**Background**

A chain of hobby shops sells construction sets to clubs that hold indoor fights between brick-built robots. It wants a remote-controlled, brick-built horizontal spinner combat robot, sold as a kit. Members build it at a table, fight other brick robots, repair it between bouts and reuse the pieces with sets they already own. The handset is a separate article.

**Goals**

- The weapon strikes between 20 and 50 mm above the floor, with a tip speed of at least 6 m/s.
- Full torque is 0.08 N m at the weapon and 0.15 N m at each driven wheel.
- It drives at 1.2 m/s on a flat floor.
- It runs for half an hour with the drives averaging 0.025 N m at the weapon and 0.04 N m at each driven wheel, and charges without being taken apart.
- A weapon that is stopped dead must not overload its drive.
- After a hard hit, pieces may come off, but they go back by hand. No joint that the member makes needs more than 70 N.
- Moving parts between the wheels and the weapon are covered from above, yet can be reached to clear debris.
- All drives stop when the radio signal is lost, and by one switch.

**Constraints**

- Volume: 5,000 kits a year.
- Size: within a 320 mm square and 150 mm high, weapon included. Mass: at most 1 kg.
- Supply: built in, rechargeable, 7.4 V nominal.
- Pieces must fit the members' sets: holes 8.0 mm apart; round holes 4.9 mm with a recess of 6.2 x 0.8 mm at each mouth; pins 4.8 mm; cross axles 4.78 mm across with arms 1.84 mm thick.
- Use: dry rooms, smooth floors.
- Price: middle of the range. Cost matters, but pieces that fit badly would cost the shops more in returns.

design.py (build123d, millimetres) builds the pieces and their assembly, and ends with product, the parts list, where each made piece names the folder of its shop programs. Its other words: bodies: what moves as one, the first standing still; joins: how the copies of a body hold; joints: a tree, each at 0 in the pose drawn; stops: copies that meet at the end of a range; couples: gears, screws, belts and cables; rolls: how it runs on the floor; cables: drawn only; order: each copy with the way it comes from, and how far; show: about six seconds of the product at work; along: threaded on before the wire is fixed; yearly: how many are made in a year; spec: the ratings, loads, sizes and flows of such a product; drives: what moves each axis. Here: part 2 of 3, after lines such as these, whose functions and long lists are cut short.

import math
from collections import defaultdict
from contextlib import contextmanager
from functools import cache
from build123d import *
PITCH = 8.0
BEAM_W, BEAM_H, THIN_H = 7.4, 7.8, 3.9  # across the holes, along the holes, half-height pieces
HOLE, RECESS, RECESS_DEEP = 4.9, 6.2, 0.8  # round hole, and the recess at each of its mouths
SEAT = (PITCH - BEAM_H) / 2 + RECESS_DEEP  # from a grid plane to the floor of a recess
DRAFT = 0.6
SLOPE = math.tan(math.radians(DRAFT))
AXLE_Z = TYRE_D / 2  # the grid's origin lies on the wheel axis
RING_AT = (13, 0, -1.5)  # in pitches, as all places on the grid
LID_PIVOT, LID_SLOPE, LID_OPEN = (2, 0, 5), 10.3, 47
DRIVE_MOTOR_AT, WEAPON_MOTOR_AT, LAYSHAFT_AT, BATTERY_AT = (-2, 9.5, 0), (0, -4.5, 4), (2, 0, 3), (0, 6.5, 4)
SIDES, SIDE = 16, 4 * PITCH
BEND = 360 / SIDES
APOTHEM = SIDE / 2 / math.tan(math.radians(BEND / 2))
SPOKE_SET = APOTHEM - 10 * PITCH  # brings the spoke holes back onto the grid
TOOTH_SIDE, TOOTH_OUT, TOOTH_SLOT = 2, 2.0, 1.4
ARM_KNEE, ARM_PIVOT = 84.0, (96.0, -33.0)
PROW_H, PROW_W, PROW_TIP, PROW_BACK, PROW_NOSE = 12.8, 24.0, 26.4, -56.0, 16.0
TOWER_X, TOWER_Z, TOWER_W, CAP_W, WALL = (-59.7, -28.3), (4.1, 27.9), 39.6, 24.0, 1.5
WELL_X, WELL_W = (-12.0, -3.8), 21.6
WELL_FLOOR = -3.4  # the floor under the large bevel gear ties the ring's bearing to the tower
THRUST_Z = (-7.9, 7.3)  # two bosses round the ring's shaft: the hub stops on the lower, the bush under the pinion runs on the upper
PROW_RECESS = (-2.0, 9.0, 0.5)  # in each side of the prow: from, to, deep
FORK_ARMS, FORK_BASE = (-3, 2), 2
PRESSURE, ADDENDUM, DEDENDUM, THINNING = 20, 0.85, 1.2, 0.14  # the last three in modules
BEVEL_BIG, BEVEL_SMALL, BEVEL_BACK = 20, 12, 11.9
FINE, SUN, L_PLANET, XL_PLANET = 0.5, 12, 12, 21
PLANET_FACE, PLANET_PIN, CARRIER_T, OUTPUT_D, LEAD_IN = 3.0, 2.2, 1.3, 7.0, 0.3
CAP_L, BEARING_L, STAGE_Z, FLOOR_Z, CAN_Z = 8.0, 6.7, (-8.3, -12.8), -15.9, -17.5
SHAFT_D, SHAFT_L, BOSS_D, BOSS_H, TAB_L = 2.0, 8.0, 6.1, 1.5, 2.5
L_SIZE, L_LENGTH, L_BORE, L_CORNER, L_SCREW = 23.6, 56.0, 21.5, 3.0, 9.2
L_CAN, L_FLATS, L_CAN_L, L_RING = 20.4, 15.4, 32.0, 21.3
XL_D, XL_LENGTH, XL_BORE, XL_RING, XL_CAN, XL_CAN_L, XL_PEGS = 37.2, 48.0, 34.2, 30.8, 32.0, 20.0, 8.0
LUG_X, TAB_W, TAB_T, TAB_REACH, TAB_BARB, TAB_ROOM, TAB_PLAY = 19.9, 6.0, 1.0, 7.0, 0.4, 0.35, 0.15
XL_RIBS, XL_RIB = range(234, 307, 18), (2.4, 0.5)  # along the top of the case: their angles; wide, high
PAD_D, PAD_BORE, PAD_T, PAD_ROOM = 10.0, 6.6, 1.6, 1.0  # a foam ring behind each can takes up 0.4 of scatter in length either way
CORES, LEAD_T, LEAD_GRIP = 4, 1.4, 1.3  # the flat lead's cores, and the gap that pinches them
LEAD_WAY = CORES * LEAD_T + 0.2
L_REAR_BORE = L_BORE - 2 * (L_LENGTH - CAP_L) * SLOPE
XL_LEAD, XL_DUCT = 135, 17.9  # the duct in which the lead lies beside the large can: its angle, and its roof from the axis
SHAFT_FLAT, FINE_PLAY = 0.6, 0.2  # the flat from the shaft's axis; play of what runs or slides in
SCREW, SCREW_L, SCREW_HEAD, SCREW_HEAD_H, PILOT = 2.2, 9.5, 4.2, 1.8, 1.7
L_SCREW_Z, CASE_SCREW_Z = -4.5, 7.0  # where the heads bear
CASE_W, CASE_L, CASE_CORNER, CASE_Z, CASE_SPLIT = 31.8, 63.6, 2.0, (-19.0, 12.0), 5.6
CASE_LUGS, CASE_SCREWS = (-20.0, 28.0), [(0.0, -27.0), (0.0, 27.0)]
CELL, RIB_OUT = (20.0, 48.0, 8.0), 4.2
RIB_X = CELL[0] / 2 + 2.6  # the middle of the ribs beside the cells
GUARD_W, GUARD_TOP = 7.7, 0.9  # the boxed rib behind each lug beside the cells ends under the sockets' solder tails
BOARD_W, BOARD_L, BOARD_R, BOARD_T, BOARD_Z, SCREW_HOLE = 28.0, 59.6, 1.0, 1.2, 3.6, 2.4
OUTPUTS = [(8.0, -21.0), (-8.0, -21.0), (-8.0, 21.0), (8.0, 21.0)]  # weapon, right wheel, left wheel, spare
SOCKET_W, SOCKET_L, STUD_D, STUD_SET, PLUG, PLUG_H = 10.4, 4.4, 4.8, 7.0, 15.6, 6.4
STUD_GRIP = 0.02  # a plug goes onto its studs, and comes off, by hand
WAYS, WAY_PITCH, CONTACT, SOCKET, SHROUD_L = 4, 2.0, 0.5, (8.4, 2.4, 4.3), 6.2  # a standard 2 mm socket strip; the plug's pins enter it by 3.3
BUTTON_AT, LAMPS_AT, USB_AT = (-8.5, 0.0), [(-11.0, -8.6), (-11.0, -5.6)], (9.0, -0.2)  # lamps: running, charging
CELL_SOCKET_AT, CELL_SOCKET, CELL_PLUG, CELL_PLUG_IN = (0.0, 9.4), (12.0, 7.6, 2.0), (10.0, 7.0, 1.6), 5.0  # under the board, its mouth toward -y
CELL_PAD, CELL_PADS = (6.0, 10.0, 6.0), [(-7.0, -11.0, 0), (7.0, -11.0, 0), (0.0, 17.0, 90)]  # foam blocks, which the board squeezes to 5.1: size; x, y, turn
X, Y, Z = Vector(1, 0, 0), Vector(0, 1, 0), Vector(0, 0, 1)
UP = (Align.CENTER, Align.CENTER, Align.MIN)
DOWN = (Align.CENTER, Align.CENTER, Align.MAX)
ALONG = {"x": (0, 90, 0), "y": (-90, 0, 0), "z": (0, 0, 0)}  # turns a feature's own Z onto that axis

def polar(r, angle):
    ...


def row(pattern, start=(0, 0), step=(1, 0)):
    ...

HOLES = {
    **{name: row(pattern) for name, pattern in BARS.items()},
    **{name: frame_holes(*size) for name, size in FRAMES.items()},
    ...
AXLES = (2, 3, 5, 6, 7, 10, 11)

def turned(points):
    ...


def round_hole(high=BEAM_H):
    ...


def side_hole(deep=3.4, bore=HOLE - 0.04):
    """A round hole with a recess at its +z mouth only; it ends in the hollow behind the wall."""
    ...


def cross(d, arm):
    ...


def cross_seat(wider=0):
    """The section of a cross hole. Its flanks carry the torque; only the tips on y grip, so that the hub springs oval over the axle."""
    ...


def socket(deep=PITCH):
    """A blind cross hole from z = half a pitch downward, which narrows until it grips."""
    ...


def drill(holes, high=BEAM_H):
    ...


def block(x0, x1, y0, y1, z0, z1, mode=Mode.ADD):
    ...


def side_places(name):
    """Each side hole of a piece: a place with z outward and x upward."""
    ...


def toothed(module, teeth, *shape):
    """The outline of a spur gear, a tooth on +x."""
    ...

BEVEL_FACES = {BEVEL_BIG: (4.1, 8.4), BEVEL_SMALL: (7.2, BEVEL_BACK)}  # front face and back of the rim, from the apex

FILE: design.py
# ---------------------------------------------------------------- weapon bracket
def lid_frame():
    """The lid's own frame in the grid's: x back along the panels, z square to them."""
    back, up = Vector(-1, 0, 0).rotate(Axis.Y, LID_SLOPE), Z.rotate(Axis.Y, LID_SLOPE)
    return Plane(Vector(LID_PIVOT) * PITCH - back * ARM_PIVOT[0] - up * ARM_PIVOT[1], x_dir=back, z_dir=up)


def cap_top():
    """The height at which the front edge of the bracket's cap carries the lid arm."""
    under = lid_frame().from_local_coords((0, 0, -PITCH - BEAM_W / 2))
    return under.Z + (under.X - RING_AT[0] * PITCH - TOWER_X[1]) * math.tan(math.radians(LID_SLOPE)) - 2 * PITCH - 0.02


def make_bracket():
    """Carries the long shaft's front end and the ring's shaft; the tower at its back is pinned into the nose."""
    (x0, x1), (z0, z1), high, side = TOWER_X, TOWER_Z, PROW_H / 2, PROW_W / 2
    with BuildPart() as bracket:
        for a, b, c, d, wide in ((PROW_BACK, PROW_TIP, -high, high, PROW_W), (x0, x1, z0, z1, TOWER_W), (PROW_BACK, x1, z1 - 1, cap_top(), CAP_W),
                                 (x1 - 1, WELL_X[0], z0, PITCH + BEAM_H / 2, BEAM_H)):
            with BuildSketch(Plane.XZ):
                Polygon((a, c), (b, c), (b, d), (a, d), align=None)
            extrude(amount=wide / 2, both=True, taper=DRAFT)
        with BuildSketch(Plane.XY):
            Polygon((PROW_NOSE - 1, side + 0.4), (PROW_TIP + 1, side - 4.6), (PROW_TIP + 1, side + 0.4), align=None)
            mirror(about=Plane.XZ)
        extrude(amount=PROW_H, both=True, mode=Mode.SUBTRACT)
        with BuildPart(mode=Mode.SUBTRACT) as well:  # for the large bevel gear
            with BuildSketch(Plane.XY.offset(high + 6)):
                Polygon((WELL_X[0], -WELL_W / 2 - 0.1), (WELL_X[1], -WELL_W / 2 - 0.1), (WELL_X[1], WELL_W / 2 + 0.1), (WELL_X[0], WELL_W / 2 + 0.1), align=None)
            extrude(amount=high + 6 - WELL_FLOOR, dir=-Z, taper=DRAFT)
            fillet(well.edges().group_by(Axis.Z)[0], WALL / 2)
        with BuildSketch(Plane.XY.offset(-high - 0.01)):  # the nose is hollow underneath, round a rib with two bosses
            Polygon((WELL_X[1] + WALL, 1), (PROW_TIP - WALL, 1), (PROW_TIP - WALL, side - 5.4), (PROW_NOSE - 0.4, side - WALL), (WELL_X[1] + WALL, side - WALL), align=None)
            mirror(about=Plane.XZ)
            with Locations((0, 0), (2 * PITCH, 0)):
                Circle(BEAM_H / 2, mode=Mode.SUBTRACT)
        extrude(amount=PROW_H - WALL, taper=DRAFT, mode=Mode.SUBTRACT)
        with Locations((0, 0, sum(THRUST_Z) / 2)):
            Cylinder(BEAM_W / 2, THRUST_Z[1] - THRUST_Z[0])
            add(round_hole(THRUST_Z[1] - THRUST_Z[0]), mode=Mode.SUBTRACT)
        drill(row("+", (2, 0)), PROW_H)
        with Locations(Location(((x0 + WELL_X[0]) / 2, 0, PITCH), ALONG["x"])):
            Cone(HOLE / 2 + 0.45, HOLE / 2, WELL_X[0] - x0 + 0.4, mode=Mode.SUBTRACT)
        flanks = [(-54.6, -51.6, -4.8, 2.6), (-44.4, -35.5, -4.8, 2.6), (-34, -24, -4.8, 2.6), (-22.5, -13.5, -4.8, 2.6)]
        walls = [(-58.2, -51.6, 5.6, 11.5), (-44.4, -35.6, 5.6, 11.5), (-58.2, -52, 13, 19), (-50.5, -30, 13, 19), (-58.2, -48, 20.5, 26.3), (-46.5, -35.8, 20.5, 26.3)]
        caps = [(-54.3, -47, 28.3, cap_top() - 1.5), (-45.5, -38.5, 28.3, cap_top() - 1.5), (-37, -30, 28.3, cap_top() - 1.5)]
        with BuildPart(mode=Mode.PRIVATE) as hollows:
            for wide, pocket_list in ((PROW_W, flanks), (TOWER_W, walls), (CAP_W, caps)):
                for a, b, c, d in pocket_list:
                    with BuildSketch(Plane.XZ.offset(wide / 2)):
                        Polygon((a, c), (b, c), (b, d), (a, d), align=None)
                    extrude(amount=wide / 2 - (4.2 if c < PITCH < d else 1), dir=Y, taper=DRAFT)
            block(*PROW_RECESS[:2], -side, PROW_RECESS[2] - side, *flanks[0][2:])
            for kind, (x, y, z), axis in HOLES["bracket"][:4]:
                with Locations(Plane((x, y, z), x_dir=X, z_dir=-Y).location):
                    add(socket(PITCH / 2 - y - (4.2 if z == PITCH else 1)))
            mirror(about=Plane.XZ)
        add(hollows.part, mode=Mode.SUBTRACT)
    return bracket.part


# ---------------------------------------------------------------- motors
def orbit(planet):
    return FINE * (SUN + planet) / 2


def ring_teeth(planet):
    return SUN + 2 * planet


def make_pinion():
    with BuildPart() as pinion:
        extrude(toothed(FINE, SUN), -PLANET_FACE)
        with BuildSketch():  # pressed on the motor's shaft, and driven by its flat
            Circle(SHAFT_D / 2 - 0.02)
            split(bisect_by=Plane.YZ.offset(SHAFT_FLAT - 0.02), keep=Keep.BOTTOM)
        extrude(amount=-PLANET_FACE, mode=Mode.SUBTRACT)
    return pinion.part


def planet(teeth):
    with BuildPart() as wheel:
        extrude(toothed(FINE, teeth), -PLANET_FACE)
        bore, tip = (PLANET_PIN + FINE_PLAY) / 2, FINE * (teeth / 2 + ADDENDUM)
        add(turned([(bore + LEAD_IN, 0), (tip + LEAD_IN, 0), (tip + LEAD_IN, 2 * LEAD_IN - PLANET_FACE), (tip - LEAD_IN, -PLANET_FACE), (bore, -PLANET_FACE), (bore, -LEAD_IN)]), mode=Mode.INTERSECT)
    return wheel.part


def make_l_planet(): return planet(L_PLANET)
def make_xl_planet(): return planet(XL_PLANET)


def carrier(teeth, stage, output):
    """A plate with three posts for the planets of a stage; in front it has the output's cross socket or the next stage's sun."""
    plate = STAGE_Z[stage] + 0.1
    with BuildPart() as piece:
        with Locations((0, 0, plate)):
            Cylinder(orbit(teeth) + PLANET_PIN, CARRIER_T, align=UP)
            with PolarLocations(orbit(teeth), 3):
                Cylinder(PLANET_PIN / 2, PLANET_FACE - 0.1, align=DOWN)
        chamfer(piece.edges().group_by(Axis.Z)[0], LEAD_IN)
        if output:
            with BuildSketch(Plane.XY.offset(plate + CARRIER_T)):
                Circle(OUTPUT_D / 2)
            extrude(amount=-0.1 - plate - CARRIER_T, taper=DRAFT)
            drill([("cross", (0, 0, plate / 2), "z")], -plate)
        else:
            extrude(Plane.XY.offset(plate + CARRIER_T) * toothed(FINE, SUN), STAGE_Z[0] - plate - CARRIER_T)
            with Locations((0, 0, (plate + STAGE_Z[0]) / 2)):
                Cone((SHAFT_D + FINE_PLAY) / 2, (SHAFT_D + FINE_PLAY) / 2 + 0.05, STAGE_Z[0] - plate, mode=Mode.SUBTRACT)  # runs on the motor's shaft
    return piece.part


def make_l_output(): return carrier(L_PLANET, 0, True)
def make_l_carrier(): return carrier(L_PLANET, 1, False)
def make_xl_output(): return carrier(XL_PLANET, 0, True)
def make_xl_carrier(): return carrier(XL_PLANET, 1, False)


def ring_gear(teeth, outside):
    """A cup with the inner teeth of both stages; its floor centres the can."""
    with BuildPart() as cup:
        with BuildSketch(Plane.XY.offset(-CAP_L)):
            Circle(outside / 2)
        extrude(amount=CAN_Z + CAP_L, taper=DRAFT)
        extrude(Plane.XY.offset(-CAP_L) * toothed(FINE, ring_teeth(teeth), -THINNING, DEDENDUM, 0.7), FLOOR_Z + CAP_L, mode=Mode.SUBTRACT)
        Cylinder(BOSS_D / 2 + 0.05, -3 * CAN_Z, mode=Mode.SUBTRACT)
    return cup.part


def make_l_ring():
    with BuildPart() as cup:
        add(ring_gear(L_PLANET, L_RING))
        with BuildSketch(Plane.XY.offset(-CAP_L)):  # keys
            with PolarLocations(L_RING / 2 + 0.4, 2, 135):
                Rectangle(1.8, 1.8)
        extrude(amount=-2.9)
        with BuildSketch(Plane.XY.offset(CAN_Z)):  # jaws for the can's flats
            with GridLocations(1, L_FLATS + FINE_PLAY + 1.4, 1, 2):
                Rectangle(9, 1.4)
        extrude(amount=-2.9)
    return cup.part


def make_xl_ring():
    with BuildPart() as cup:
        add(ring_gear(XL_PLANET, XL_RING))
        flat = XL_RING / 2 - TAB_ROOM
        with BuildSketch(Plane.XZ):  # flats, so that the cap's tabs have room to bend
            Polygon((flat, -CAP_L), (XL_RING, -CAP_L), (XL_RING, CAN_Z), (flat + (CAN_Z + CAP_L) * SLOPE, CAN_Z), align=None)
            mirror(about=Plane.YZ)
        extrude(amount=TAB_W, both=True, mode=Mode.SUBTRACT)
        with BuildSketch(Plane.XY.offset(-CAP_L)):  # ribs that centre it and flank the cap's tabs
            with GridLocations(XL_RING + 0.2, TAB_W + 1.6, 2, 2):
                Rectangle(2.4, 1.4)
            with Locations((0, XL_RING / 2 + 0.5), (0, -XL_RING / 2 - 0.5)):
                Rectangle(1.4, 2)
            Circle(XL_BORE / 2 - 0.15, mode=Mode.INTERSECT)
        extrude(amount=-2.9)
        with Locations((0, XL_PEGS, CAN_Z), (0, -XL_PEGS, CAN_Z)):
            Cylinder(0.95, BOSS_H, align=DOWN)
    return cup.part


def can(d, length, flats=None):
    with BuildPart() as motor:
        with BuildSketch(Plane.XY.offset(CAN_Z)):
            Circle(d / 2)
            Rectangle(d + 1, flats or d + 1, mode=Mode.INTERSECT)
        extrude(amount=-length)
        chamfer(motor.faces().sort_by(Axis.Z)[-1].edges(), 0.6)
        with Locations((0, 0, CAN_Z)):
            Cylinder(BOSS_D / 2, BOSS_H, align=UP)
            Cylinder(SHAFT_D / 2 + 0.02, 4 * BOSS_H, mode=Mode.SUBTRACT)
            if not flats:
                with Locations((0, XL_PEGS), (0, -XL_PEGS)):
                    Cylinder(1.05, 2, align=DOWN, mode=Mode.SUBTRACT)
        with Locations((0, 0, CAN_Z - length)):
            Cylinder(BOSS_D / 2, BOSS_H, align=DOWN)
            with Locations((-d / 3, 0), (d / 3, 0)):
                Box(0.4, 2, TAB_L, align=DOWN)  # terminals
    return motor.part


def make_l_can(): return can(L_CAN, L_CAN_L, L_FLATS)
def make_xl_can(): return can(XL_CAN, XL_CAN_L)


def make_motor_shaft():
    with BuildPart() as shaft:
        with Locations((0, 0, CAN_Z + SHAFT_L)):
            Cylinder(SHAFT_D / 2, SHAFT_L + 2 * BOSS_H, align=DOWN)
        chamfer(shaft.edges().group_by(Axis.Z)[-1], 0.2)
        block(SHAFT_FLAT, SHAFT_D, -SHAFT_D, SHAFT_D, FLOOR_Z, 0, Mode.SUBTRACT)
    return shaft.part


def can_seat(length, can_length):
    """A tube on a motor's rear wall, which presses the foam ring on the can round its rear bearing."""
    top = CAN_Z - can_length - PAD_ROOM
    return turned([(BOSS_D / 2 + 0.3, top), (BOSS_D / 2 + 1.5, top), (BOSS_D / 2 + 1.65, 1 - length), (BOSS_D / 2 + 0.15, 1 - length)])


def make_motor_pad():
    with BuildPart() as pad:
        with BuildSketch():
            Circle(PAD_D / 2)
            Circle(PAD_BORE / 2, mode=Mode.SUBTRACT)
        extrude(amount=PAD_T)
    return pad.part


def output_bearing():
    return turned([(OUTPUT_D / 2 + 0.05, 0), (OUTPUT_D / 2 + 1.6, 0), (OUTPUT_D / 2 + 1.5, -BEARING_L), (OUTPUT_D / 2 + 0.13, -BEARING_L)])


L_SCREWS = [(L_SCREW, L_SCREW), (-L_SCREW, -L_SCREW)]


def make_l_case():
    """A tube: the gears go in from the front, the wired can from the back."""
    with BuildPart() as case:
        with BuildSketch(Plane.XY.offset(-CAP_L)):
            RectangleRounded(L_SIZE, L_SIZE, L_CORNER)
        extrude(amount=CAP_L - L_LENGTH, taper=DRAFT)
        with BuildSketch(Plane.YZ.offset(L_SIZE / 2 - L_CORNER)):  # two rails with a row of cross sockets each
            with Locations(*[(y, -(CAP_L + L_LENGTH) / 2) for y in (-PITCH, PITCH)]):
                Rectangle(BEAM_W - 0.4, L_LENGTH - CAP_L)
        extrude(amount=LUG_X - L_SIZE / 2 + L_CORNER, taper=DRAFT)
        with BuildSketch(Plane.XY.offset(-CAP_L)):
            Circle(L_BORE / 2)
        extrude(amount=CAP_L - L_LENGTH, taper=DRAFT, mode=Mode.SUBTRACT)
        with Locations((0, 0, -L_LENGTH)):
            Cone(L_REAR_BORE / 2 + LEAD_IN, L_REAR_BORE / 2 - LEAD_IN, 2 * LEAD_IN, align=UP, mode=Mode.SUBTRACT)
        with BuildSketch(Plane.XY.offset(-CAP_L)):  # keyways
            with PolarLocations(L_RING / 2 + 0.4, 2, 135):
                Rectangle(1.8 + FINE_PLAY, 1.8 + FINE_PLAY)
        extrude(amount=-2.95, mode=Mode.SUBTRACT)
        with Locations(*side_places("l_case")):
            add(socket(), mode=Mode.SUBTRACT)
        with Locations(*[(x, y, -CAP_L) for x, y in L_SCREWS]):
            Cone(PILOT / 2 - 0.08, PILOT / 2, CAP_L, align=DOWN, mode=Mode.SUBTRACT)
        with Locations(*[(x, y, -L_LENGTH) for x, y in L_SCREWS]):
            Cone(PILOT / 2, PILOT / 2 - 0.1, SCREW_L - 0.5, align=UP, mode=Mode.SUBTRACT)
    return case.part


def make_l_back():
    """The lead is laid into an open notch, and the spigot pinches it against the case's bore."""
    pinch = L_REAR_BORE / 2 - LEAD_GRIP
    with BuildPart() as back:
        with BuildSketch(Plane.XY.offset(-L_LENGTH)):
            RectangleRounded(L_SIZE, L_SIZE, L_CORNER)
            with Locations((-L_SIZE / 2, 0)):
                Rectangle(L_SIZE / 2, LEAD_WAY, mode=Mode.SUBTRACT)
            Circle(pinch)
            with Locations(*L_SCREWS):
                Circle(SCREW / 2 + 0.1, mode=Mode.SUBTRACT)
        extrude(amount=-WALL)
        with BuildSketch(Plane.XY.offset(-L_LENGTH)):
            Circle(pinch)
            with PolarLocations(pinch, 3, -120, 360):  # ribs that centre it
                Rectangle(2 * (LEAD_GRIP - FINE_PLAY / 2), 1.2)
            Circle(pinch - 1.2, mode=Mode.SUBTRACT)
        extrude(amount=WALL)
        add(can_seat(L_LENGTH + WALL, L_CAN_L))
    return back.part


def make_l_cap():
    with BuildPart() as cap:
        with BuildSketch(Plane.XY.offset(-CAP_L)):
            RectangleRounded(L_SIZE, L_SIZE, L_CORNER)
        extrude(amount=CAP_L, taper=DRAFT)
        with BuildSketch(Plane.XY.offset(-CAP_L)):
            Circle(L_RING / 2 - 0.9)
        extrude(amount=CAP_L - WALL, taper=DRAFT, mode=Mode.SUBTRACT)
        Cylinder(OUTPUT_D / 2 + 0.5, CAP_L, mode=Mode.SUBTRACT)
        add(output_bearing())
        with BuildSketch(Plane.XY):  # the corners are sunk for the screws' heads
            with Locations(*[(1.16 * x, 1.16 * y) for x, y in L_SCREWS]):
                RectangleRounded(7.6, 7.6, 2.4)
        extrude(amount=L_SCREW_Z, taper=DRAFT, mode=Mode.SUBTRACT)
        with Locations(*[(x, y, -CAP_L) for x, y in L_SCREWS]):
            Cone(SCREW / 2 + 0.15, SCREW / 2 + 0.1, CAP_L + L_SCREW_Z, align=UP, mode=Mode.SUBTRACT)
    return cap.part


def xl_lugs(z0, z1):
    """The two side lugs of the extra-large motor, from a wall of its case at z0."""
    with BuildPart() as lugs:
        with BuildSketch(Plane.XY.offset(z0)):
            with Locations((LUG_X - 3.5, 0), (3.5 - LUG_X, 0)):
                Rectangle(7, BEAM_H + 0.2)
        extrude(amount=z1 - z0, taper=DRAFT)
    return lugs.part


def lug_holes(name):
    with Locations(*side_places(name)):
        add(side_hole(PITCH / 2), mode=Mode.SUBTRACT)


def xl_duct(wall=0.0):
    """The room for the lead along the case's bore, open at the mouth; with a wall, its outside."""
    with BuildPart() as duct:
        with BuildSketch(Plane.XY.offset(-CAP_L).rotated((0, 0, XL_LEAD))):
            Rectangle(XL_DUCT + wall, LEAD_WAY + 0.6 + 2 * wall, align=(Align.MIN, Align.CENTER))
        extrude(amount=CAP_L + WALL - wall - XL_LENGTH, taper=DRAFT)
    return duct.part


def make_xl_case():
    catch = -CAP_L - TAB_REACH
    with BuildPart() as case:
        with BuildSketch(Plane.XY.offset(-CAP_L)):
            Circle(XL_D / 2)
        extrude(amount=CAP_L - XL_LENGTH, taper=DRAFT)
        with BuildSketch(Plane.XY.offset(-CAP_L)):
            with Locations(*[Location(polar(XL_D / 2 - 0.5, a), a) for a in XL_RIBS]):
                Rectangle(2 * (XL_RIB[1] + 0.5), XL_RIB[0])
        extrude(amount=CAP_L - XL_LENGTH, taper=DRAFT)
        add(xl_duct(WALL))
        add(xl_duct(), mode=Mode.SUBTRACT)
        with BuildSketch(Plane.XY.offset(-CAP_L)):
            Circle(XL_BORE / 2)
        extrude(amount=CAP_L + WALL - XL_LENGTH, taper=DRAFT, mode=Mode.SUBTRACT)
        add(xl_lugs(-XL_LENGTH, BEAM_H - XL_LENGTH))
        add(can_seat(XL_LENGTH, XL_CAN_L))
        lug_holes("xl_case")
        for side in (-1, 1):
            block(side * (XL_BORE / 2 - 1), side * XL_D, -TAB_W / 2 - 0.2, TAB_W / 2 + 0.2, catch, catch - 2.6, Mode.SUBTRACT)  # windows for the tabs
    return case.part


def make_xl_cap():
    r, catch, arm = XL_D / 2, -CAP_L - TAB_REACH - TAB_PLAY, math.sqrt((XL_BORE / 2 - 0.15) ** 2 - (TAB_W / 2) ** 2)
    barb = XL_BORE / 2 + TAB_BARB
    with BuildPart() as cap:
        add(turned([(0, 0), (r - 2.2, 0), (r - 0.05, -4), (r, -CAP_L), (XL_RING / 2 - 0.9, -CAP_L), (XL_RING / 2 - 1, -WALL), (0, -WALL)]))
        with BuildSketch(Plane.XY):  # flutes
            with PolarLocations(r - 0.5, 24, 7.5):
                Rectangle(5, 2.2)
            Rectangle(3 * r, 11, mode=Mode.SUBTRACT)
        extrude(amount=-6.4, taper=1, mode=Mode.SUBTRACT)
        add(xl_lugs(0, -CAP_L))
        Cylinder(OUTPUT_D / 2 + 0.5, CAP_L, mode=Mode.SUBTRACT)
        add(output_bearing())
        with BuildSketch(Plane.XZ):  # tabs
            Polygon((arm - TAB_T - 0.1, -CAP_L), (arm, -CAP_L), (arm, catch), (barb + 0.1, catch), (barb + 0.1, catch - 0.3),
                    (arm - 0.1, catch - 2.2), (arm - TAB_T + 0.05, catch - 2.2), align=None)
            mirror(about=Plane.YZ)
        extrude(amount=TAB_W / 2, both=True)
        add(turned([(barb, catch + 1), (XL_D, catch + 1), (XL_D, catch - 3), (barb, catch - 3)]), mode=Mode.SUBTRACT)  # the barbs follow the bore
        lug_holes("xl_cap")
        floor, duct = XL_DUCT - LEAD_GRIP, Plane.XY.offset(-CAP_L).rotated((0, 0, XL_LEAD))
        with BuildSketch(duct):  # the lead runs out through a groove, and a tongue pinches it against the duct's roof
            with Locations((floor + WALL, 0)):
                Rectangle(2 * WALL, LEAD_WAY)
        extrude(amount=CAP_L, taper=-DRAFT, mode=Mode.SUBTRACT)
        with BuildSketch(duct):
            with Locations((floor - TAB_T / 2, 0)):
                Rectangle(TAB_T, LEAD_WAY - FINE_PLAY)
        extrude(amount=-2.9)
    return cap.part


def make_screw():
    with BuildPart() as screw:
        add(turned([(0, SCREW_HEAD_H), (1.4, SCREW_HEAD_H), (SCREW_HEAD / 2, 1), (SCREW_HEAD / 2, 0), (SCREW / 2, 0), (SCREW / 2, 1.8 - SCREW_L), (0.2, -SCREW_L), (0, -SCREW_L)]))
        extrude(Plane.XY.offset(SCREW_HEAD_H) * cross(2.2, 0.5), -1, mode=Mode.SUBTRACT)
    return screw.part


# ---------------------------------------------------------------- battery and receiver unit
def make_battery_tray():
    low = CASE_Z[0]
    with BuildPart() as tray:
        with BuildSketch(Plane.XY.offset(CASE_SPLIT)):
            RectangleRounded(CASE_W, CASE_L, CASE_CORNER)
        extrude(amount=low - CASE_SPLIT, taper=DRAFT)
        for way in (-1, 1):
            with BuildSketch(Plane.YZ.offset(way * LUG_X)):
                with Locations(*[(y, 0) for y in CASE_LUGS]):
                    Circle(BEAM_W / 2 - 0.05)
            extrude(amount=way * (CASE_W / 2 - CASE_CORNER - LUG_X), taper=-DRAFT)
        with BuildSketch(Plane.XY.offset(CASE_SPLIT)):
            RectangleRounded(CASE_W - 2 * WALL, CASE_L - 2 * WALL, 0.8)
        extrude(amount=low + WALL - CASE_SPLIT, taper=DRAFT, mode=Mode.SUBTRACT)
        with BuildSketch(Plane.XY.offset(low + 1)):  # ribs that hold the cells and carry the board, and the screw bosses
            with GridLocations(2 * RIB_X, 12, 2, 3):
                Rectangle(RIB_OUT, 1.4)
            with Locations(*CASE_SCREWS):
                Circle(2.4)
            with GridLocations(1, CASE_L - 4, 1, 2):
                Rectangle(4, 3)
        extrude(amount=BOARD_Z - low - 1, taper=DRAFT)
        with BuildSketch(Plane.XY.offset(low + 1)):  # boxed ribs stop an axle that is pushed into a lug short of the cells
            with Locations((RIB_X, CASE_LUGS[0])):
                Rectangle(RIB_OUT, GUARD_W)
                with Locations((WALL, 0)):
                    Rectangle(RIB_OUT, GUARD_W - 2 * WALL, mode=Mode.SUBTRACT)
            mirror(about=Plane.YZ)
        extrude(amount=GUARD_TOP - low - 1, taper=DRAFT)
        with Locations(*[(x, y, BOARD_Z) for x, y in CASE_SCREWS]):
            Cone(PILOT / 2 - 0.1, PILOT / 2, SCREW_L, align=DOWN, mode=Mode.SUBTRACT)
        for way in (-1, 1):
            with BuildSketch(Plane.YZ.offset(way * LUG_X)):
                with Locations(*[(y, 0) for y in CASE_LUGS]):
                    add(cross_seat())
            extrude(amount=-way * PITCH, mode=Mode.SUBTRACT)
    return tray.part


def make_battery_lid():
    top, board = CASE_Z[1], BOARD_Z + BOARD_T
    with BuildPart() as lid:
        with BuildSketch(Plane.XY.offset(CASE_SPLIT)):
            RectangleRounded(CASE_W, CASE_L, CASE_CORNER)
        extrude(amount=top - CASE_SPLIT, taper=DRAFT)
        with BuildSketch(Plane.XY.offset(CASE_SPLIT)):
            RectangleRounded(CASE_W - 2 * WALL, CASE_L - 2 * WALL, 0.8)
        extrude(amount=top - WALL - CASE_SPLIT, taper=DRAFT, mode=Mode.SUBTRACT)
        with Locations(*[(x, y, board) for x, y in CASE_SCREWS]):  # posts that clamp the board
            add(turned([(0, 0), (2.8, 0), (2.85, CASE_SPLIT - board), (3.5, CASE_SPLIT - board + 0.05), (3.6, top - board - 0.5), (0, top - board - 0.5)]))
            add(turned([(0, 0), (SCREW / 2 + 0.1, 0), (SCREW / 2 + 0.12, CASE_SCREW_Z - board), (SCREW_HEAD / 2 + 0.2, CASE_SCREW_Z - board), (SCREW_HEAD / 2 + 0.27, top - board), (0, top - board)]), mode=Mode.SUBTRACT)
        with Locations(*[(x, y, top) for x, y in OUTPUTS]):
            Box(SOCKET_W, SOCKET_L, 2 * WALL + 0.1, mode=Mode.SUBTRACT)
        for x, y in OUTPUTS:
            with Locations(*[(x + dx, y - math.copysign(STUD_SET, y), top) for dx in (-PITCH / 2, PITCH / 2)]):  # two studs key and hold each plug
                Cylinder(STUD_D / 2, 1.8, align=UP)
                Cylinder(1.4, 1.8, align=UP, mode=Mode.SUBTRACT)
        with Locations((*BUTTON_AT, top)):
            Box(7, 7, 2 * WALL + 0.1, mode=Mode.SUBTRACT)
        with Locations(*[(x, y, top) for x, y in LAMPS_AT]):
            Cylinder(1, 2 * WALL + 0.1, mode=Mode.SUBTRACT)
        with Locations((*USB_AT, top)):
            Box(7.5, 11.5, 2 * WALL + 0.1, mode=Mode.SUBTRACT)  # takes a micro-USB plug's moulding
    return lid.part


def make_board():
    with BuildPart() as board:
        with BuildSketch():
            RectangleRounded(BOARD_W, BOARD_L, BOARD_R)
            with Locations(*CASE_SCREWS):
                Circle(SCREW_HOLE / 2, mode=Mode.SUBTRACT)
        extrude(amount=BOARD_T)
    return board.part


def make_cell():
    with BuildPart() as cell:
        Box(*CELL, align=UP)
        fillet(cell.edges().filter_by(Axis.Y), 1.5)
    return cell.part


def make_cell_pad():
    with BuildPart() as pad:
        Box(*CELL_PAD, align=UP)
    return pad.part


def make_cell_socket():
    """Hangs under the board; two windows take the plug's catches."""
    (wide, long, high), mouth = CELL_SOCKET, -CELL_SOCKET[1] / 2
    with BuildPart() as body:
        Box(wide, long, high, align=DOWN)
        block(-CELL_PLUG[0] / 2 - 0.05, CELL_PLUG[0] / 2 + 0.05, mouth, mouth + CELL_PLUG_IN, 0, -CELL_PLUG[2] - 0.1, Mode.SUBTRACT)
        block(-wide, wide, mouth + 2, mouth + 3.7, 0, -CELL_PLUG[2] - 0.1, Mode.SUBTRACT)
    return body.part


def make_cell_plug():
    (wide, long, high), mouth = CELL_PLUG, -CELL_SOCKET[1] / 2
    with BuildPart() as body:
        with BuildSketch(Plane.XY.offset(-0.05)):
            with Locations((0, mouth + CELL_PLUG_IN - long / 2)):
                Rectangle(wide, long)
            Polygon((wide / 2, mouth + 2.05), (wide / 2 + 0.4, mouth + 2.3), (wide / 2, mouth + 3.6), align=None)
            mirror(about=Plane.YZ)
        extrude(amount=-high)
    return body.part


def make_motor_socket():
    with BuildPart() as strip:
        Box(*SOCKET, align=UP)
        with Locations((0, 0, SOCKET[2])):
            with GridLocations(WAY_PITCH, 1, WAYS, 1):
                Box(CONTACT, CONTACT, SOCKET[2] - 0.5, align=DOWN, mode=Mode.SUBTRACT)
    return strip.part


def make_plug():
    """A motor lead's plug: its shroud goes round the socket and guides its pins in, and it clutches the two studs on its +y side."""
    seat = BOARD_Z + BOARD_T + SOCKET[2] + 0.1 - CASE_Z[1]
    with BuildPart() as plug:
        with BuildSketch():
            with Locations((0, PITCH / 2 - 1)):
                RectangleRounded(PLUG, PLUG, 1)
        extrude(amount=PLUG_H)
        chamfer(plug.edges().group_by(Axis.Z)[-1], 0.6)
        Box(SOCKET_W - FINE_PLAY, SOCKET_L - FINE_PLAY, SHROUD_L, align=DOWN)
        chamfer(plug.edges().group_by(Axis.Z)[0], LEAD_IN)
        with Locations((0, 0, seat)):
            Box(SOCKET[0] + FINE_PLAY, SOCKET[1] + FINE_PLAY, SHROUD_L, align=DOWN, mode=Mode.SUBTRACT)
            with GridLocations(WAY_PITCH, 1, WAYS, 1):
                Box(CONTACT, CONTACT, SHROUD_L + seat, align=DOWN)
        with Locations((-PITCH / 2, STUD_SET), (PITCH / 2, STUD_SET)):
            Cylinder((STUD_D - STUD_GRIP) / 2, 2, align=UP, mode=Mode.SUBTRACT)
    return plug.part


# ---------------------------------------------------------------- the pieces: name, function and folder, material, colour
BLACK, GREY, DARK_GREY, RED, DARK_RED = "#161616", "#a3a6a9", "#56595c", "#c4191c", "#6a1216"
GREEN, LIME, BROWN, BLUE, WHITE, ORANGE = "#45a355", "#a2bc3e", "#6e3d26", "#1d55a6", "#f2efec", "#f0741c"
ABS, POM, PA, PA_GLASS = "ABS", "acetal (POM)", "PA6", "PA6-GF30"
MADE = {
    **{f"Beam {n}": (f"beam_{n}", ABS, BLACK) for n in (1, 2, 3, 5, 9, 11)},
    "Wall end beam": ("wall_end_beam", ABS, BLACK), "Keyed beam 2": ("keyed_beam_2", ABS, BLACK), "Green beam 11": ("beam_11", ABS, GREEN),
    "Alternating beam 9": ("alternating_9", ABS, BLACK), "Alternating beam 15": ("alternating_15", ABS, BLACK), "Skid arm": ("skid_arm", ABS, BLACK),
    "Frame 5x7": ("frame_5x7", ABS, BLACK), "Frame 7x11": ("frame_7x11", ABS, BLACK), "Frame 7x15": ("frame_7x15", ABS, BLACK),
    "H beam": ("h_beam", ABS, BLACK), "Hoop tie": ("hoop_tie", ABS, GREY), "L beam": ("l_beam", ABS, BLACK), "Keel beam": ("keel_beam", ABS, BLACK), "Gusset beam": ("gusset", ABS, BLACK),
    "Thin beam": ("thin_beam", ABS, BLACK), "Triangle": ("triangle", ABS, BLACK), "Tooth plate": ("tooth_plate", ABS, WHITE), "Tooth": ("tooth", ABS, BLACK),
    "Cross block": ("cross_block", ABS, BLACK), "Grey cross block": ("cross_block", ABS, DARK_GREY), "Red cross block": ("cross_block", ABS, DARK_RED),
    "Long cross block": ("long_cross_block", ABS, BLACK), "Red long cross block": ("long_cross_block", ABS, DARK_RED), "Centre cross block": ("centre_cross_block", ABS, BLACK),
    "Black connector": ("connector", ABS, BLACK), "Red connector": ("connector", ABS, RED), "Pin block": ("pin_block", POM, GREY),
    "Pin": ("pin", POM, BLACK), "Long pin": ("long_pin", POM, BLUE), "Black long pin": ("long_pin", POM, BLACK), "Axle pin": ("axle_pin", POM, BLUE),
    "Black axle pin": ("axle_pin", POM, BLACK), "Bush pin": ("bush_pin", POM, RED),
    "Black eye pin": ("eye_pin", POM, BLACK), "Red eye pin": ("eye_pin", POM, RED), "Lime eye pin": ("keyed_eye_pin", POM, LIME),
    **{f"Axle {n}": (f"axle_{n}", POM, GREY if n in (3, 5, 11) else BLACK) for n in AXLES if n not in (2, 6)}, "Axle 2": ("axle_2", POM, RED), "Wheel axle": ("axle_10", POM, GREY),
    "Axle 6": ("axle_6", PA_GLASS, BLACK),  # carries the weapon motor's starting torque, 0.34 N m, at which acetal would yield
    "Black axle 3": ("axle_3", POM, BLACK), "Black axle 5": ("axle_5", POM, BLACK),
    "Stop axle 3": ("stop_axle_3", POM, BROWN), "Stop axle 5": ("stop_axle_5", POM, BROWN), "Stop axle 11": ("stop_axle_11", POM, BROWN),
    "Bush": ("bush", POM, GREY), "Black bush": ("bush", POM, BLACK), "Red bush": ("bush", POM, RED), "Green bush": ("bush", POM, "#16804f"), "Half bush": ("half_bush", POM, GREY),
    "Gear 8": ("gear_8", PA, DARK_GREY), "Gear 12": ("gear_12", PA, BLACK), "Gear 16": ("gear_16", PA, DARK_GREY), "Gear 20": ("gear_20", POM, BLACK), "Gear 24": ("gear_24", POM, DARK_GREY),
    "Bevel gear 12": ("bevel_12", PA, BLACK), "Bevel gear 20": ("bevel_20", POM, BLACK),
    "Tyre": ("tyre", "TPE", "#2a2a29"), "Rim": ("rim", ABS, GREY), "Hub": ("hub", ABS, BLACK), "Lime pulley": ("pulley", ABS, LIME),
    "Red stud": ("stud", POM, RED), "Black stud": ("stud", POM, BLACK), "Ball": ("ball", ABS, WHITE), "Skid ball": ("skid", POM, WHITE),
    "Lid panel": ("panel", ABS, GREEN), "Right side panel": ("right_fairing", ABS, GREEN), "Left side panel": ("left_fairing", ABS, GREEN), "Lid arm": ("lid_arm", ABS, DARK_RED),
    "Gear cover": ("gear_cover", ABS, GREEN),
    "Weapon bracket": ("bracket", ABS, BLACK), "Bevel fork": ("fork", ABS, BLACK), "Pinion": ("pinion", POM, WHITE), "L motor back": ("l_back", ABS, GREY),
    **{f"{size} motor {part}": (f"{size.lower()}_{folder}", material, colour) for size in ("L", "XL") for part, folder, material, colour in (
        ("case", "case", ABS, GREY), ("cap", "cap", ABS, DARK_GREY), ("ring gear", "ring", POM, WHITE), ("planet", "planet", PA, WHITE),
        ("carrier", "carrier", POM, ORANGE), ("output", "output", POM, ORANGE))},
    "Battery tray": ("battery_tray", ABS, GREY), "Battery lid": ("battery_lid", ABS, GREY),
}
L_MOTOR = "brushed DC motor 180, 7.4 V, 5100 rpm, stall 12 mN m at 1.1 A, with flatted shaft and PTC thermal protector"
XL_MOTOR = "brushed DC motor 500, 7.4 V, 5500 rpm, stall 14 mN m at 1.5 A, with flatted shaft and PTC thermal protector"

PIECES = {
    **{name: {"folder": folder, "material": material, "finish": f"{colour} {'rubber' if material == 'TPE' else 'plastic'}"} for name, (folder, material, colour) in MADE.items()},
    "Motor pad": {"folder": "motor_pad", "material": "foam", "finish": "black foam"},
    "Cell pad": {"folder": "cell_pad", "material": "foam", "finish": "black foam"},
    "Receiver board": {"folder": "board", "material": "FR4", "finish": "green"},
    "L motor can": {"bought": L_MOTOR, "material": "steel", "finish": "zinc steel", "grams": 31},
    "L motor shaft": {"bought": L_MOTOR, "material": "steel", "finish": "steel", "grams": 0.3},
    "XL motor can": {"bought": XL_MOTOR, "material": "steel", "finish": "zinc steel", "grams": 45},
    "XL motor shaft": {"bought": XL_MOTOR, "material": "steel", "finish": "steel", "grams": 0.3},
    "Cell": {"bought": "lithium polymer cell 802048, 3.7 V, 0.75 Ah, 15 C, with protection board and thermistor", "material": "cell in aluminium foil", "finish": "aluminium", "grams": 17},
    "Plug": {"bought": "keyed four-way plug, moulded on the motor lead, 2 A", "material": "ABS", "finish": f"{GREY} plastic", "grams": 2},
    "Motor socket": {"bought": "four-way socket strip, 2 mm pitch, 2 A", "material": "PA6-GF30", "finish": "black plastic", "grams": 0.2},
    "Cell socket": {"bought": "Molex Pico-Lock 205338-0004 header, four ways, 2 mm pitch, 5 A", "material": "PA6-GF30", "finish": "black plastic", "grams": 0.3},
    "Cell plug": {"bought": "Molex Pico-Lock 205341 keyed plug, four ways, 2 mm pitch, 5 A, crimped on the cells' leads", "material": "PA6", "finish": "black plastic", "grams": 0.2},
    "Screw": {"bought": "TAPPING 2.2x9.5"},
}

# ---------------------------------------------------------------- building instructions
PLACES, BODIES, COPIES = defaultdict(list), defaultdict(list, chassis=[]), {}
ORDER, JOINS, JOINTS, COUPLES, DRIVES = [], [], [], [], []
GRID = Pos(0, 0, AXLE_Z)
NOW = {"steps": ORDER, "frame": GRID, "body": "chassis"}


@contextmanager
def within(**changes):
    before = dict(NOW)
    NOW.update(changes)
    yield
    NOW.update(before)


def local(place):
    return within(frame=NOW["frame"] * place)


def at(i, j, k, z=Z, x=None):
    """A place on the grid, in pitches: the piece's z along its holes or its shank, its x along its length."""
    return Plane(Vector(i, j, k) * PITCH, x_dir=x or (Y if abs(z.X) > 0.9 else X), z_dir=z).location


def point(place, spot=(0, 0, 0)):
    return (place * Pos(*spot)).position


def way(place, direction):
    return point(place, direction) - place.position


def rounded(vector):
    return [round(v, 5) for v in vector]


def step(copies, come, travel, then=None):
    moves = [rounded(way(NOW["frame"], come) * travel), rounded(way(NOW["frame"], then))] if then else None
    NOW["steps"].append({"put": copies, "path": moves} if moves else {"put": copies, "from": rounded(way(NOW["frame"], come)), "travel": travel})


def lay(piece, place, body=None):
    PLACES[piece].append(NOW["frame"] * place)
    copy = f"{piece}-{len(PLACES[piece])}"
    COPIES[copy] = (piece, PLACES[piece][-1], body or NOW["body"])
    BODIES[body or NOW["body"]].append(copy)
    return copy


def put(piece, *places, come=None, travel=30, then=None, body=None):
    """One step: copies of a piece come in along their own z, or from the side that is named."""
    copies = [lay(piece, place, body) for place in places]
    step(copies, come or way(places[0], Z), travel, then)
    return copies[0] if len(copies) == 1 else copies


@contextmanager
def group(name, come, travel=60):
    steps = []
    with within(steps=steps):
        yield
    NOW["steps"].append({"group": name, "steps": steps})
    step(["@" + name], come, travel)


def hinge(name, place, on="chassis", **more):
    place = NOW["frame"] * place
    JOINTS.append({"name": name, "type": "hinge", "on": on, "moves": name, "at": rounded(place.position), "axis": rounded(way(place, Z)), **more})


def in_mesh(place, teeth, centre, axis, its_teeth, contact):
    """The x direction of a gear at centre whose gap takes a tooth of the gear at place; both points in millimetres."""
    own, other = Plane(place), Plane(centre, z_dir=axis)
    turn = lambda plane: math.degrees(math.atan2((contact - plane.origin).dot(plane.y_dir), (contact - plane.origin).dot(plane.x_dir)))
    same = math.copysign(1, own.z_dir.cross(contact - own.origin).dot(axis.cross(contact - centre)))
    return other.x_dir.rotate(Axis((0, 0, 0), axis), turn(other) - (180 + same * turn(own) * teeth) / its_teeth)


def spur_mate(place, teeth, centre, axis, its_teeth):
    centre = Vector(centre) * PITCH
    return in_mesh(place, teeth, centre, axis, its_teeth, place.position + (centre - place.position) * (teeth / (teeth + its_teeth)))


def bevel_mate(place, axis):
    """The same for the large bevel gear that shares its apex with the small one at place."""
    return in_mesh(place, BEVEL_SMALL, place.position, axis, BEVEL_BIG, place.position + way(place, Z) * BEVEL_BIG / 2 + axis * BEVEL_SMALL / 2)


def motor(name, size, place, cross_way, come, travel=60):
    """A geared motor: can, pinion and two planetary stages in one ring gear. Its output's cross lies along cross_way."""
    teeth, plane = (L_PLANET if size == "L" else XL_PLANET), Plane(place)
    ring, angle = ring_teeth(teeth), math.degrees(math.atan2(cross_way.dot(plane.y_dir), cross_way.dot(plane.x_dir)))
    bodies, angles, planets = [f"{name} {part}" for part in ("output", "carrier", "rotor")], [angle], []
    for stage in (0, 1):
        angles.append(angles[-1] * (1 + ring / SUN) + (teeth - 1) * 180 / SUN)
    with group(name, come, travel), local(place):
        case = put(f"{size} motor case", Pos())
        can_and_shaft = [lay(f"{size} motor can", Pos()), lay(f"{size} motor shaft", Rot(0, 0, angles[2]), bodies[2])]
        pad = Pos(0, 0, CAN_Z - (L_CAN_L if size == "L" else XL_CAN_L) - (PAD_ROOM + PAD_T) / 2)
        if size == "L":
            cup = put("L motor ring gear", Pos())
            step(can_and_shaft, -Z, 60)
            put("Motor pad", pad, come=-Z)
            put("L motor back", Pos(), come=-Z)
            put("Screw", *[Pos(x, y, -L_LENGTH - WALL) * Rot(180, 0, 0) for x, y in L_SCREWS])
        else:
            put("Motor pad", pad, travel=40)
            step(can_and_shaft, Z, 60)
            cup = put("XL motor ring gear", Pos())
        suns = [None, put("Pinion", Pos(0, 0, STAGE_Z[1]) * Rot(0, 0, angles[2]), body=bodies[2])]
        for body in bodies:
            hinge(body, Pos())
        for stage in (1, 0):
            for n in range(3):
                turn, body = angles[stage] + n * 120, f"{name} planet {3 * stage + n + 1}"
                spot = Pos(*polar(orbit(teeth), turn), STAGE_Z[stage]) * Rot(0, 0, turn * (1 - ring / teeth))
                planets.append(put(f"{size} motor planet", spot, body=body))
                hinge(body, spot, bodies[stage])
                COUPLES.append({"follows": body, "drive": bodies[stage], "ratio": -ring / teeth, "between": [planets[-1], cup], "planet": True})
            COUPLES.append({"follows": bodies[stage + 1], "drive": bodies[stage], "ratio": 1 + ring / SUN, "between": [suns[-1], planets[-1]], "planet": True})
            suns.append(put(f"{size} motor {('output', 'carrier')[stage]}", Rot(0, 0, angles[stage]), body=bodies[stage]))
        cap = put(f"{size} motor cap", Pos())
        if size == "L":
            put("Screw", *[Pos(x, y, L_SCREW_Z) for x, y in L_SCREWS])
        else:
            JOINS.append([cap, case, "snap"])
    JOINS.append([suns[1], can_and_shaft[1], "press"])
    return can_and_shaft


def battery_unit():
    with group("battery unit", -Z), local(at(*BATTERY_AT)):
        under = put("Battery tray", Pos())
        for n in range(2):
            cell = put("Cell", Pos(0, 0, CASE_Z[0] + WALL + n * CELL[2]))
            JOINS.append([cell, under, "glue"])  # double-sided tape, which is not drawn
            under = cell
        top = CASE_Z[0] + WALL + 2 * CELL[2]
        for pad in put("Cell pad", *[Pos(x, y, top) * Rot(0, 0, turn) for x, y, turn in CELL_PADS]):  # self-adhesive; they hold the cells down, clear of the solder tails
            JOINS.append([pad, under, "glue"])
        with group("receiver", Z):
            board = put("Receiver board", Pos(0, 0, BOARD_Z))
            sockets = [*put("Motor socket", *[Pos(x, y, BOARD_Z + BOARD_T) for x, y in OUTPUTS]), put("Cell socket", Pos(*CELL_SOCKET_AT, BOARD_Z), come=-Z)]
            JOINS.extend([part, board, "solder"] for part in sockets)
            JOINS.append([put("Cell plug", Pos(*CELL_SOCKET_AT, BOARD_Z), come=-Y, travel=10), sockets[-1], "snap"])
        put("Battery lid", Pos())
        put("Screw", *[Pos(x, y, CASE_SCREW_Z) for x, y in CASE_SCREWS])


HANDS = (("right", -1), ("left", 1))
# Each shaft's cross stands so that its gears mesh, from the ring back to the motor
RING_I, LAY_I, SHAFT_K, MOTOR_K, THUMB_K = RING_AT[0], LAYSHAFT_AT[0], LAYSHAFT_AT[2], WEAPON_MOTOR_AT[2], 6
RING_CROSS = X.rotate(Axis.Z, 180 / 24)
LONG_CROSS = bevel_mate(at(RING_I, 0, SHAFT_K, Z, RING_CROSS), -X)
LAY_CROSS = bevel_mate(at(*LAYSHAFT_AT, X, LONG_CROSS), -Y)
MOTOR_CROSS = spur_mate(at(LAY_I, -2, SHAFT_K, Y, LAY_CROSS), 16, (0, -2, MOTOR_K), Y, 20)
THUMB_CROSS = spur_mate(at(0, -4, MOTOR_K, Y, MOTOR_CROSS), 12, (0, -4, THUMB_K), Y, 20)
DRIVE_CROSS = spur_mate(at(0, 0, 0, Y), 16, (DRIVE_MOTOR_AT[0], 0, 0), Y, 16)


def build_lower_chassis():
    """Rear wall, wheel motors, keel with the skid arm, and the side plates."""
    put("Frame 7x15", at(-5, 0, 2, X))
    for hand, s in HANDS:
        put("Axle pin", *[at(-4.5, s * j, k, X) for j, k in ((3, -1), (5, -1), (7, -1), (7, 1))])
        unit = motor(f"{hand} motor", "L", at(DRIVE_MOTOR_AT[0], s * DRIVE_MOTOR_AT[1], 0, Y * s, -X), DRIVE_CROSS, X)
        DRIVES.append({"joint": f"{hand} wheel", "by": unit, "rated": 0.04, "peak": 0.15, "speed": 320 * 6})
        put("Pin", at(-4.5, 5 * s, 5, X), at(-4.5, 7 * s, 5, X))
        put("Beam 5", at(-4, 4 * s, 5, X, Y * s))
        put("Pin", at(-3.5, 8 * s, 5, X))
        put("Pin", at(-5, 2 * s, -1.5, -Z), at(-5, 6 * s, -1.5, -Z))
    with group("keel", -Z):
        put("L beam", at(-2, 1, -5, Y, Z))
        put("Keel beam", at(-2, 0, -2, -Y, -X))
        put("Skid arm", at(-2, 0, -5), come=-Y)
        put("Beam 9", at(2, 1, -5, Y))
        put("Long pin", *[at(i, -0.5, -5, -Y) for i in (-2, -1, 2, 6, 10)], at(-2, -0.5, -3, -Y))
        put("Black long pin", at(-2, -0.5, -4, -Y))
        put("L beam", at(-2, -1, -5, Y, Z), come=-Y)
        put("Beam 9", at(2, -1, -5, Y), come=-Y)
        for hand, s in HANDS:  # two rails lap the joint between the L beams and the arm's side beams
            put("Long pin" if s < 0 else "Pin", at(0, 1.5 * s, -5, Y * s))
            put("Pin", *[at(i, 1.5 * s, -5, Y * s) for i in (3, 9)])
            put("Beam 11", at(0, 2 * s, -5, Y), come=Y * s)
        put("Skid ball", at(RING_I - 1, 0, -5.5, -Z))
        for hand, s in HANDS:
            put("Beam 3", at(-5, s, -2, Y * s))
            put("Pin", at(-2, 1.5 * s, -2, Y * s), at(-4, 1.5 * s, -2, Y * s))
            put("Frame 5x7", at(-3, 5 * s, -2, Z, Y), come=Y * s)
            if s < 0:
                put("Long pin", at(-3, 0.5, -2, Y), at(-5, 0.5, -2, Y))
    for hand, s in HANDS:
        out, wheel, output = Y * s, f"{hand} wheel", f"{hand} motor output"
        put("Black axle pin", at(-0.5, 7 * s, -2, X))
        put("Long cross block", at(0, 7 * s, 0, out, -Z), come=X)
        put("Pin", at(-2, 8.5 * s, -2, out), at(-4, 8.5 * s, -2, out))
        put("L beam", at(0, 9 * s, -2, Y, -X), come=out)
        put("Pin", at(-1, 9.5 * s, -2, out), at(-3, 9.5 * s, -2, out))
        put("Beam 5", at(-4, 10 * s, -2, out))
        put("Pin", at(0, 10.5 * s, -2, out), at(-4, 10.5 * s, -2, out))
        put("Axle 2", at(DRIVE_MOTOR_AT[0], s * DRIVE_MOTOR_AT[1], 0, out, DRIVE_CROSS), body=output)
        gears = [put("Gear 16", at(DRIVE_MOTOR_AT[0], 10 * s, 0, out, DRIVE_CROSS), body=output), put("Gear 16", at(0, 10 * s, 0, out), body=wheel)]
        COUPLES.append({"follows": output, "drive": wheel, "ratio": -s, "between": gears})
        with group(f"{hand} side plate", out):
            put("Frame 5x7", at(-2, 11 * s, 1, out, Z))
            put("Pin", at(-4, 10.5 * s, 4, -out))
            put("Keyed beam 2", at(-5, 10 * s, 4, -out))
        put("Black axle 5", at(-5, 9 * s, 4, out), travel=50)
        put("Black bush", at(-5, 11 * s, 4, out))
        put("Bush", at(0, 8 * s, 0, out), come=X, body=wheel)
        put("Wheel axle", at(0, 11.5 * s, 0, out), travel=50, body=wheel)
        hinge(wheel, at(0, 11 * s, 0, Y))


def unit_hangers(s, pin, inner_block, inner_j, hung_at):
    """Four blocks on a unit's lugs, each with an axle pin up into the frames."""
    for end in (-1, 1):
        put(pin, *[at(2.5 * end, j * s, 4, -X * end, Z) for j in (10, inner_j)], come=X * end)
        put("Cross block", at(3 * end, 10 * s, 4, X * end, -Y * s))
        put(inner_block, at(3 * end, inner_j * s, 4, X * end, Y * math.copysign(1, s * (hung_at - inner_j))))
        put("Axle pin", at(3 * end, 9 * s, 4.5, -Z), at(3 * end, hung_at * s, 4.5, -Z), come=Z)


def box_frames(s):
    put("Frame 7x11", at(0, 6 * s, 5, Z, Y), travel=40)
    put("Pin", *[at(i, j * s, 5.5) for i, j in ((-3, 11), (3, 11), (3, 1))])
    put("Frame 7x11", at(0, 6 * s, 6, Z, Y))


def front_posts(s):
    put("Pin", at(3.5, 8 * s, 6, X), at(3.5, 10 * s, 6, X))
    with group(f"{'right' if s < 0 else 'left'} front post", X):
        put("H beam", at(4, 9 * s, 4, X, Z))
        put("Pin", at(3.5, 8 * s, 2, -X), at(3.5, 10 * s, 2, -X))
        put("Beam 9", at(3, FORK_ARMS[s > 0], 2, -X, Y * s))
    put("Beam 5", at(4, 4 * s, 2, X, Z))
    put("Bush pin", at(4.5, 4 * s, 6, X), at(4.5, 4 * s, 2, X))


def build_upper_box():
    """Two stacks of frames: the weapon motor and its gears on the right, the battery unit on the left."""
    with group("upper box", X, 90):
        unit = motor("weapon motor", "XL", at(*WEAPON_MOTOR_AT, Y), MOTOR_CROSS, Z)
        DRIVES.append({"joint": "ring", "by": unit, "rated": 0.025, "peak": 0.08, "speed": 630 * 6})
        unit_hangers(-1, "Pin", "Long cross block", 5, 3)
        with within(body="weapon motor output"):
            on_motor = [put(piece, at(0, j, MOTOR_K, Y, MOTOR_CROSS), travel=50) for piece, j in (("Axle 6", -2.5), ("Gear 12", -4), ("Bush", -3), ("Gear 20", -2), ("Bush", -1))]
        box_frames(-1)
        front_posts(-1)
        put("Beam 3", at(0, 0, 4, Y, Z))
        put("Keyed beam 2", at(-2, 0, 6, Y, -Z))  # its cross hole grips the green bush's axle
        put("Long pin", at(0, 0.5, 5, Y), at(-2, 0.5, 5, Y))
        with within(body="thumb wheel"):  # turns the weapon by hand, with the supply off
            thumb = put("Gear 20", at(0, -4, THUMB_K, Y, THUMB_CROSS), come=Z)
            for j in (-3, -2):
                put("Black bush", at(0, j, THUMB_K, Y, THUMB_CROSS), come=Z)
            put("Axle 7", at(0, -1, THUMB_K, Y, THUMB_CROSS), travel=50)
        hinge("thumb wheel", at(0, 0, THUMB_K, Y))
        put("Green bush", at(-2, -3, 6, Y), come=Z)
        put("Black axle 5", at(-2, -1, 6, Y), travel=50)
        with group("left frames", Y):
            box_frames(1)
        put("Black bush", at(0, 2, THUMB_K, Y, THUMB_CROSS), travel=9, then=Z * 20, body="thumb wheel")
        with group("hung battery unit", -Z):  # the weapon lead's plug is first passed up through the empty frames
            battery_unit()
            unit_hangers(1, "Axle pin", "Cross block", 4, 5)
        front_posts(1)
        put("Pin", at(-3.5, -4, 6, -X), at(-3.5, -2, 6, -X), at(-3.5, 2, 6, -X), at(-3.5, 4, 6, -X))
        with group("rear posts", -X):
            put("Beam 9", at(-3, -4, 2, X))
            put("Pin", at(-3.5, -4, 2, -X), at(-3.5, 4, 2, -X))
            put("H beam", at(-4, -3, 4, -X, Z), at(-4, 3, 4, -X, Z))
    for hand, s in HANDS:
        put("Bush pin", at(-1, 11 * s, 3.5, -Z), travel=16, then=Y * s * 20)
    COUPLES.append({"follows": "thumb wheel", "drive": "weapon motor output", "ratio": -12 / 20, "between": [thumb, on_motor[1]]})
    return on_motor[3]


def build_nose(motor_gear):
    """Both bevel pairs are built into the nose; as it goes onto the box, the layshaft's spur gear meets the motor's."""
    with group("nose", X, 100):
        put("Weapon bracket", at(RING_I, 0, 2))
        with group("roulette", Z), local(at(RING_I + 2, 0, 2) * Pos(0, 0, PROW_H / 2)):
            for n in range(2):
                put("Lime pulley", Pos(0, 0, (n + 0.5) * THIN_H))
            put("Axle 2", Pos(0, 0, -0.1), come=-Z)
            for piece, angles in (("Red stud", (0, 120, 240)), ("Black stud", (60, 300))):
                put(piece, *[Pos(*polar(PITCH, a), THIN_H + PITCH / 2) for a in angles])
        front_bevel = put("Bevel gear 20", at(RING_I, 0, SHAFT_K, -X, LONG_CROSS), come=Z, body="long shaft")
        put("Bush", at(RING_I, 0, SHAFT_K, Z, RING_CROSS) * Pos(0, 0, BEVEL_FACES[BEVEL_SMALL][0] - BEAM_H / 2), body="ring")  # seats the pinion at its mounting distance
        ring_bevel = put("Bevel gear 12", at(RING_I, 0, SHAFT_K, Z, RING_CROSS), body="ring")
        for hand, s in HANDS:
            out = Y * s
            put("Black axle pin", at(7, 2.5 * s, 3, -out), come=out)
            with group(f"{hand} nose rail", out):
                put("Alternating beam 9", at(5, 3 * s, 3, out))
                put("Pin", at(6, 3 * s, 2.5, -Z))
                put("Grey cross block" if s < 0 else "Cross block", at(6, 3 * s, 2, -Z))
            put("Red bush", at(7, 2 * s, 2, out), come=-Z)
            put("Black axle 3", at(7, 2 * s, 2, out))
        with group("nose frame", Z):
            put("Frame 7x11", at(9, 0, 5))
            with group("upper bearing", -X, 9):
                put("Beam 5", at(12, -2, 5, X))
                put("Axle 2", at(12.5, -1, 5, X), at(12.5, 1, 5, X))
                put("Centre cross block", at(RING_I, -1, 5, Z, Y), come=X)
                put("Beam 1", at(RING_I, -2, 5, X), at(RING_I, 2, 5, X))
                put("Black long pin", at(13.5, -2, 5, X), at(13.5, 2, 5, X))
            with group("fork", -Z, 20):
                put("Bevel fork", at(*LAYSHAFT_AT))
                put("Beam 3", at(LAY_I + FORK_BASE, -1, SHAFT_K + 1, Z, Y))
                put("Long pin", *[at(LAY_I + FORK_BASE, j, SHAFT_K + 1.5) for j in (-1, 1)])
                put("Pin", *[at(LAY_I + FORK_BASE - 0.5, j, SHAFT_K - 1, -X) for j in FORK_ARMS])
        for hand, s in HANDS:
            out = Y * s
            put("Pin", at(13, 3.5 * s, 5, out))
            put("H beam", at(11, 4 * s, 4, out))
            put("Black bush", at(13, 2 * s, 3, out), come=X)
            put("Stop axle 3", *[at(i, 4.5 * s, k, out) for i, k in ((9, 5), (9, 3), (13, 3))])
            put("Pin block", at(5, 4 * s, 4, X, Z), come=out)
            put("Gusset beam", at(5, 5 * s, 6, Y, -Z), come=out)
            put("Bush pin", at(5, 5.5 * s, 4, out))
        put("Axle 10", at(7.5, 0, SHAFT_K, X, LONG_CROSS), come=-X, travel=90, body="long shaft")
        rear_bevel = put("Bevel gear 12", at(*LAYSHAFT_AT, X, LONG_CROSS), come=-X, body="long shaft")
        with within(body="layshaft"):
            layshaft_bevel = put("Bevel gear 20", at(*LAYSHAFT_AT, -Y, LAY_CROSS), travel=7, then=-X * 30)
            layshaft_gear = put("Gear 16", at(LAY_I, -2, SHAFT_K, Y, LAY_CROSS), come=-X)
            put("Bush", at(LAY_I, 1, SHAFT_K, Y, LAY_CROSS), come=-X)
            put("Axle 6", at(LAY_I, sum(FORK_ARMS) / 2, SHAFT_K, Y, LAY_CROSS), travel=60)
    for hand, s in HANDS:
        put("Bush pin", at(5.5, 4 * s, 5, X), at(5.5, 4 * s, 3, X), travel=16, then=Y * s * 20)
    hinge("layshaft", at(*LAYSHAFT_AT, Y))
    hinge("long shaft", at(7.5, 0, SHAFT_K, X))
    COUPLES.append({"follows": "weapon motor output", "drive": "layshaft", "ratio": -16 / 20, "between": [motor_gear, layshaft_gear]})
    COUPLES.append({"follows": "long shaft", "drive": "ring", "ratio": BEVEL_SMALL / BEVEL_BIG, "between": [front_bevel, ring_bevel]})
    COUPLES.append({"follows": "layshaft", "drive": "long shaft", "ratio": BEVEL_SMALL / BEVEL_BIG, "between": [layshaft_bevel, rear_bevel]})


def side(n):
    """The frame of the ring's side n: x along it, y toward the ring's axis."""
    return Rot(0, 0, n * BEND) * Pos(APOTHEM, 0, 0) * Rot(0, 0, 90)


def half_cage(first):
    """Eight sides of both hoops, and their ties."""
    for n in range(first, first + SIDES // 2):
        with local(side(n)):
            put("Black connector" if n % 2 else "Red connector", at(-2, 0, 2), at(-2, 0, -2), come=X.rotate(Axis.Z, -BEND))
            put("Axle 3", at(0, 0, 2, X), at(0, 0, -2, X))
            if n % 2:
                put("Hoop tie", at(0, 1, 0, X, Z))
            else:
                put("Bush", at(0, 0, 2, X), at(0, 0, -2, X))


def ring_link(n, come):
    """What spans a side between two wall stacks: the tooth's plates, or two triangles, some with a spoke or the counterweight."""
    reach = SPOKE_SET / PITCH
    with local(side(n)), group(f"ring link {n // 2 + 1}", come):
        if n == TOOTH_SIDE:
            for k in (-0.25, 0.25):
                put("Tooth plate", at(-2, 0, k, -Z), come=Z)
            return
        spoke, weight = n % 4 == 0, n == TOOTH_SIDE + SIDES // 2
        beam = "Beam 5" if spoke else "Beam 3"
        if spoke or weight:
            put(beam, at(0, reach, -1, Z, Y))
        put("Triangle", at(0, 0, -0.25))
        put("Triangle", at(0, 0, 0.25))
        if spoke:
            put("Beam 2", at(0, reach + 3, 0, Z, Y))
        if spoke or weight:
            put("Long pin", *[at(0, reach + r, 0.5) for r in ((0, 2) if weight else (0, 2, 3, 4) if n % 8 else (0, 2, 3))])
            put(beam, at(0, reach, 1, Z, Y))


def hub_bar(level):
    with group(f"{'lower' if level < 0 else 'upper'} hub bar", Z):
        put("Alternating beam 15", at(-7, 0, 2 * level, Y))
        put("Pin", at(-6, 0, 1.5 * level, -Z * level), at(6, 0, 1.5 * level, -Z * level))
        put("Axle pin", *[at(i, 0, 1.5 * level, -Z * level) for i in (-2, 2)])
        put("Gear 8", at(-2, 0, level), at(2, 0, level), come=-Z * level)
        put("Axle 5", at(-1, 0, 2 * level, Y), at(1, 0, 2 * level, Y))
        for s in (-1, 1):
            put("Beam 3", at(-1, s, 2 * level, Y * s))
            put("Centre cross block", at(-1, 2 * s, 2 * level), come=Y * s)


def build_hub():
    """Two bars on two spokes, free on the shaft, and the slip clutch: the shaft's two large gears mesh with four small ones on friction pins in the bars.
    Up to 4 x 3 x 9 N mm, about 0.1 N m, all turn as one, so the motor's 0.08 N m starts the ring without slip. When a hit stops the ring, the small gears
    turn on their pins and the motor runs on: the long shaft carries 0.17 N m at most, half of what acetal yields at"""
    hub_bar(-1)
    for n in (0, SIDES // 2):
        ring_link(n, Z)
    put("Gear 24", at(0, 0, -1, Z, RING_CROSS))
    for k in (-0.25, 0.25):
        put("Thin beam", at(0, -2, k, Z, Y))
    put("Gear 24", at(0, 0, 1, Z, RING_CROSS))
    hub_bar(1)
    put("Stop axle 5", at(0, -2, 2.5), at(0, 2, 2.5), travel=45)
    for s in (-1, 1):
        put("Thin beam", at(-7, 0.75 * s, -2, Y * s, Z), at(7, 0.75 * s, -2, Y * s, Z))
    put("Stop axle 3", *[at(i, -1 - SEAT / PITCH, k, -Y) for i in (-7, 7) for k in (-2, 2)])
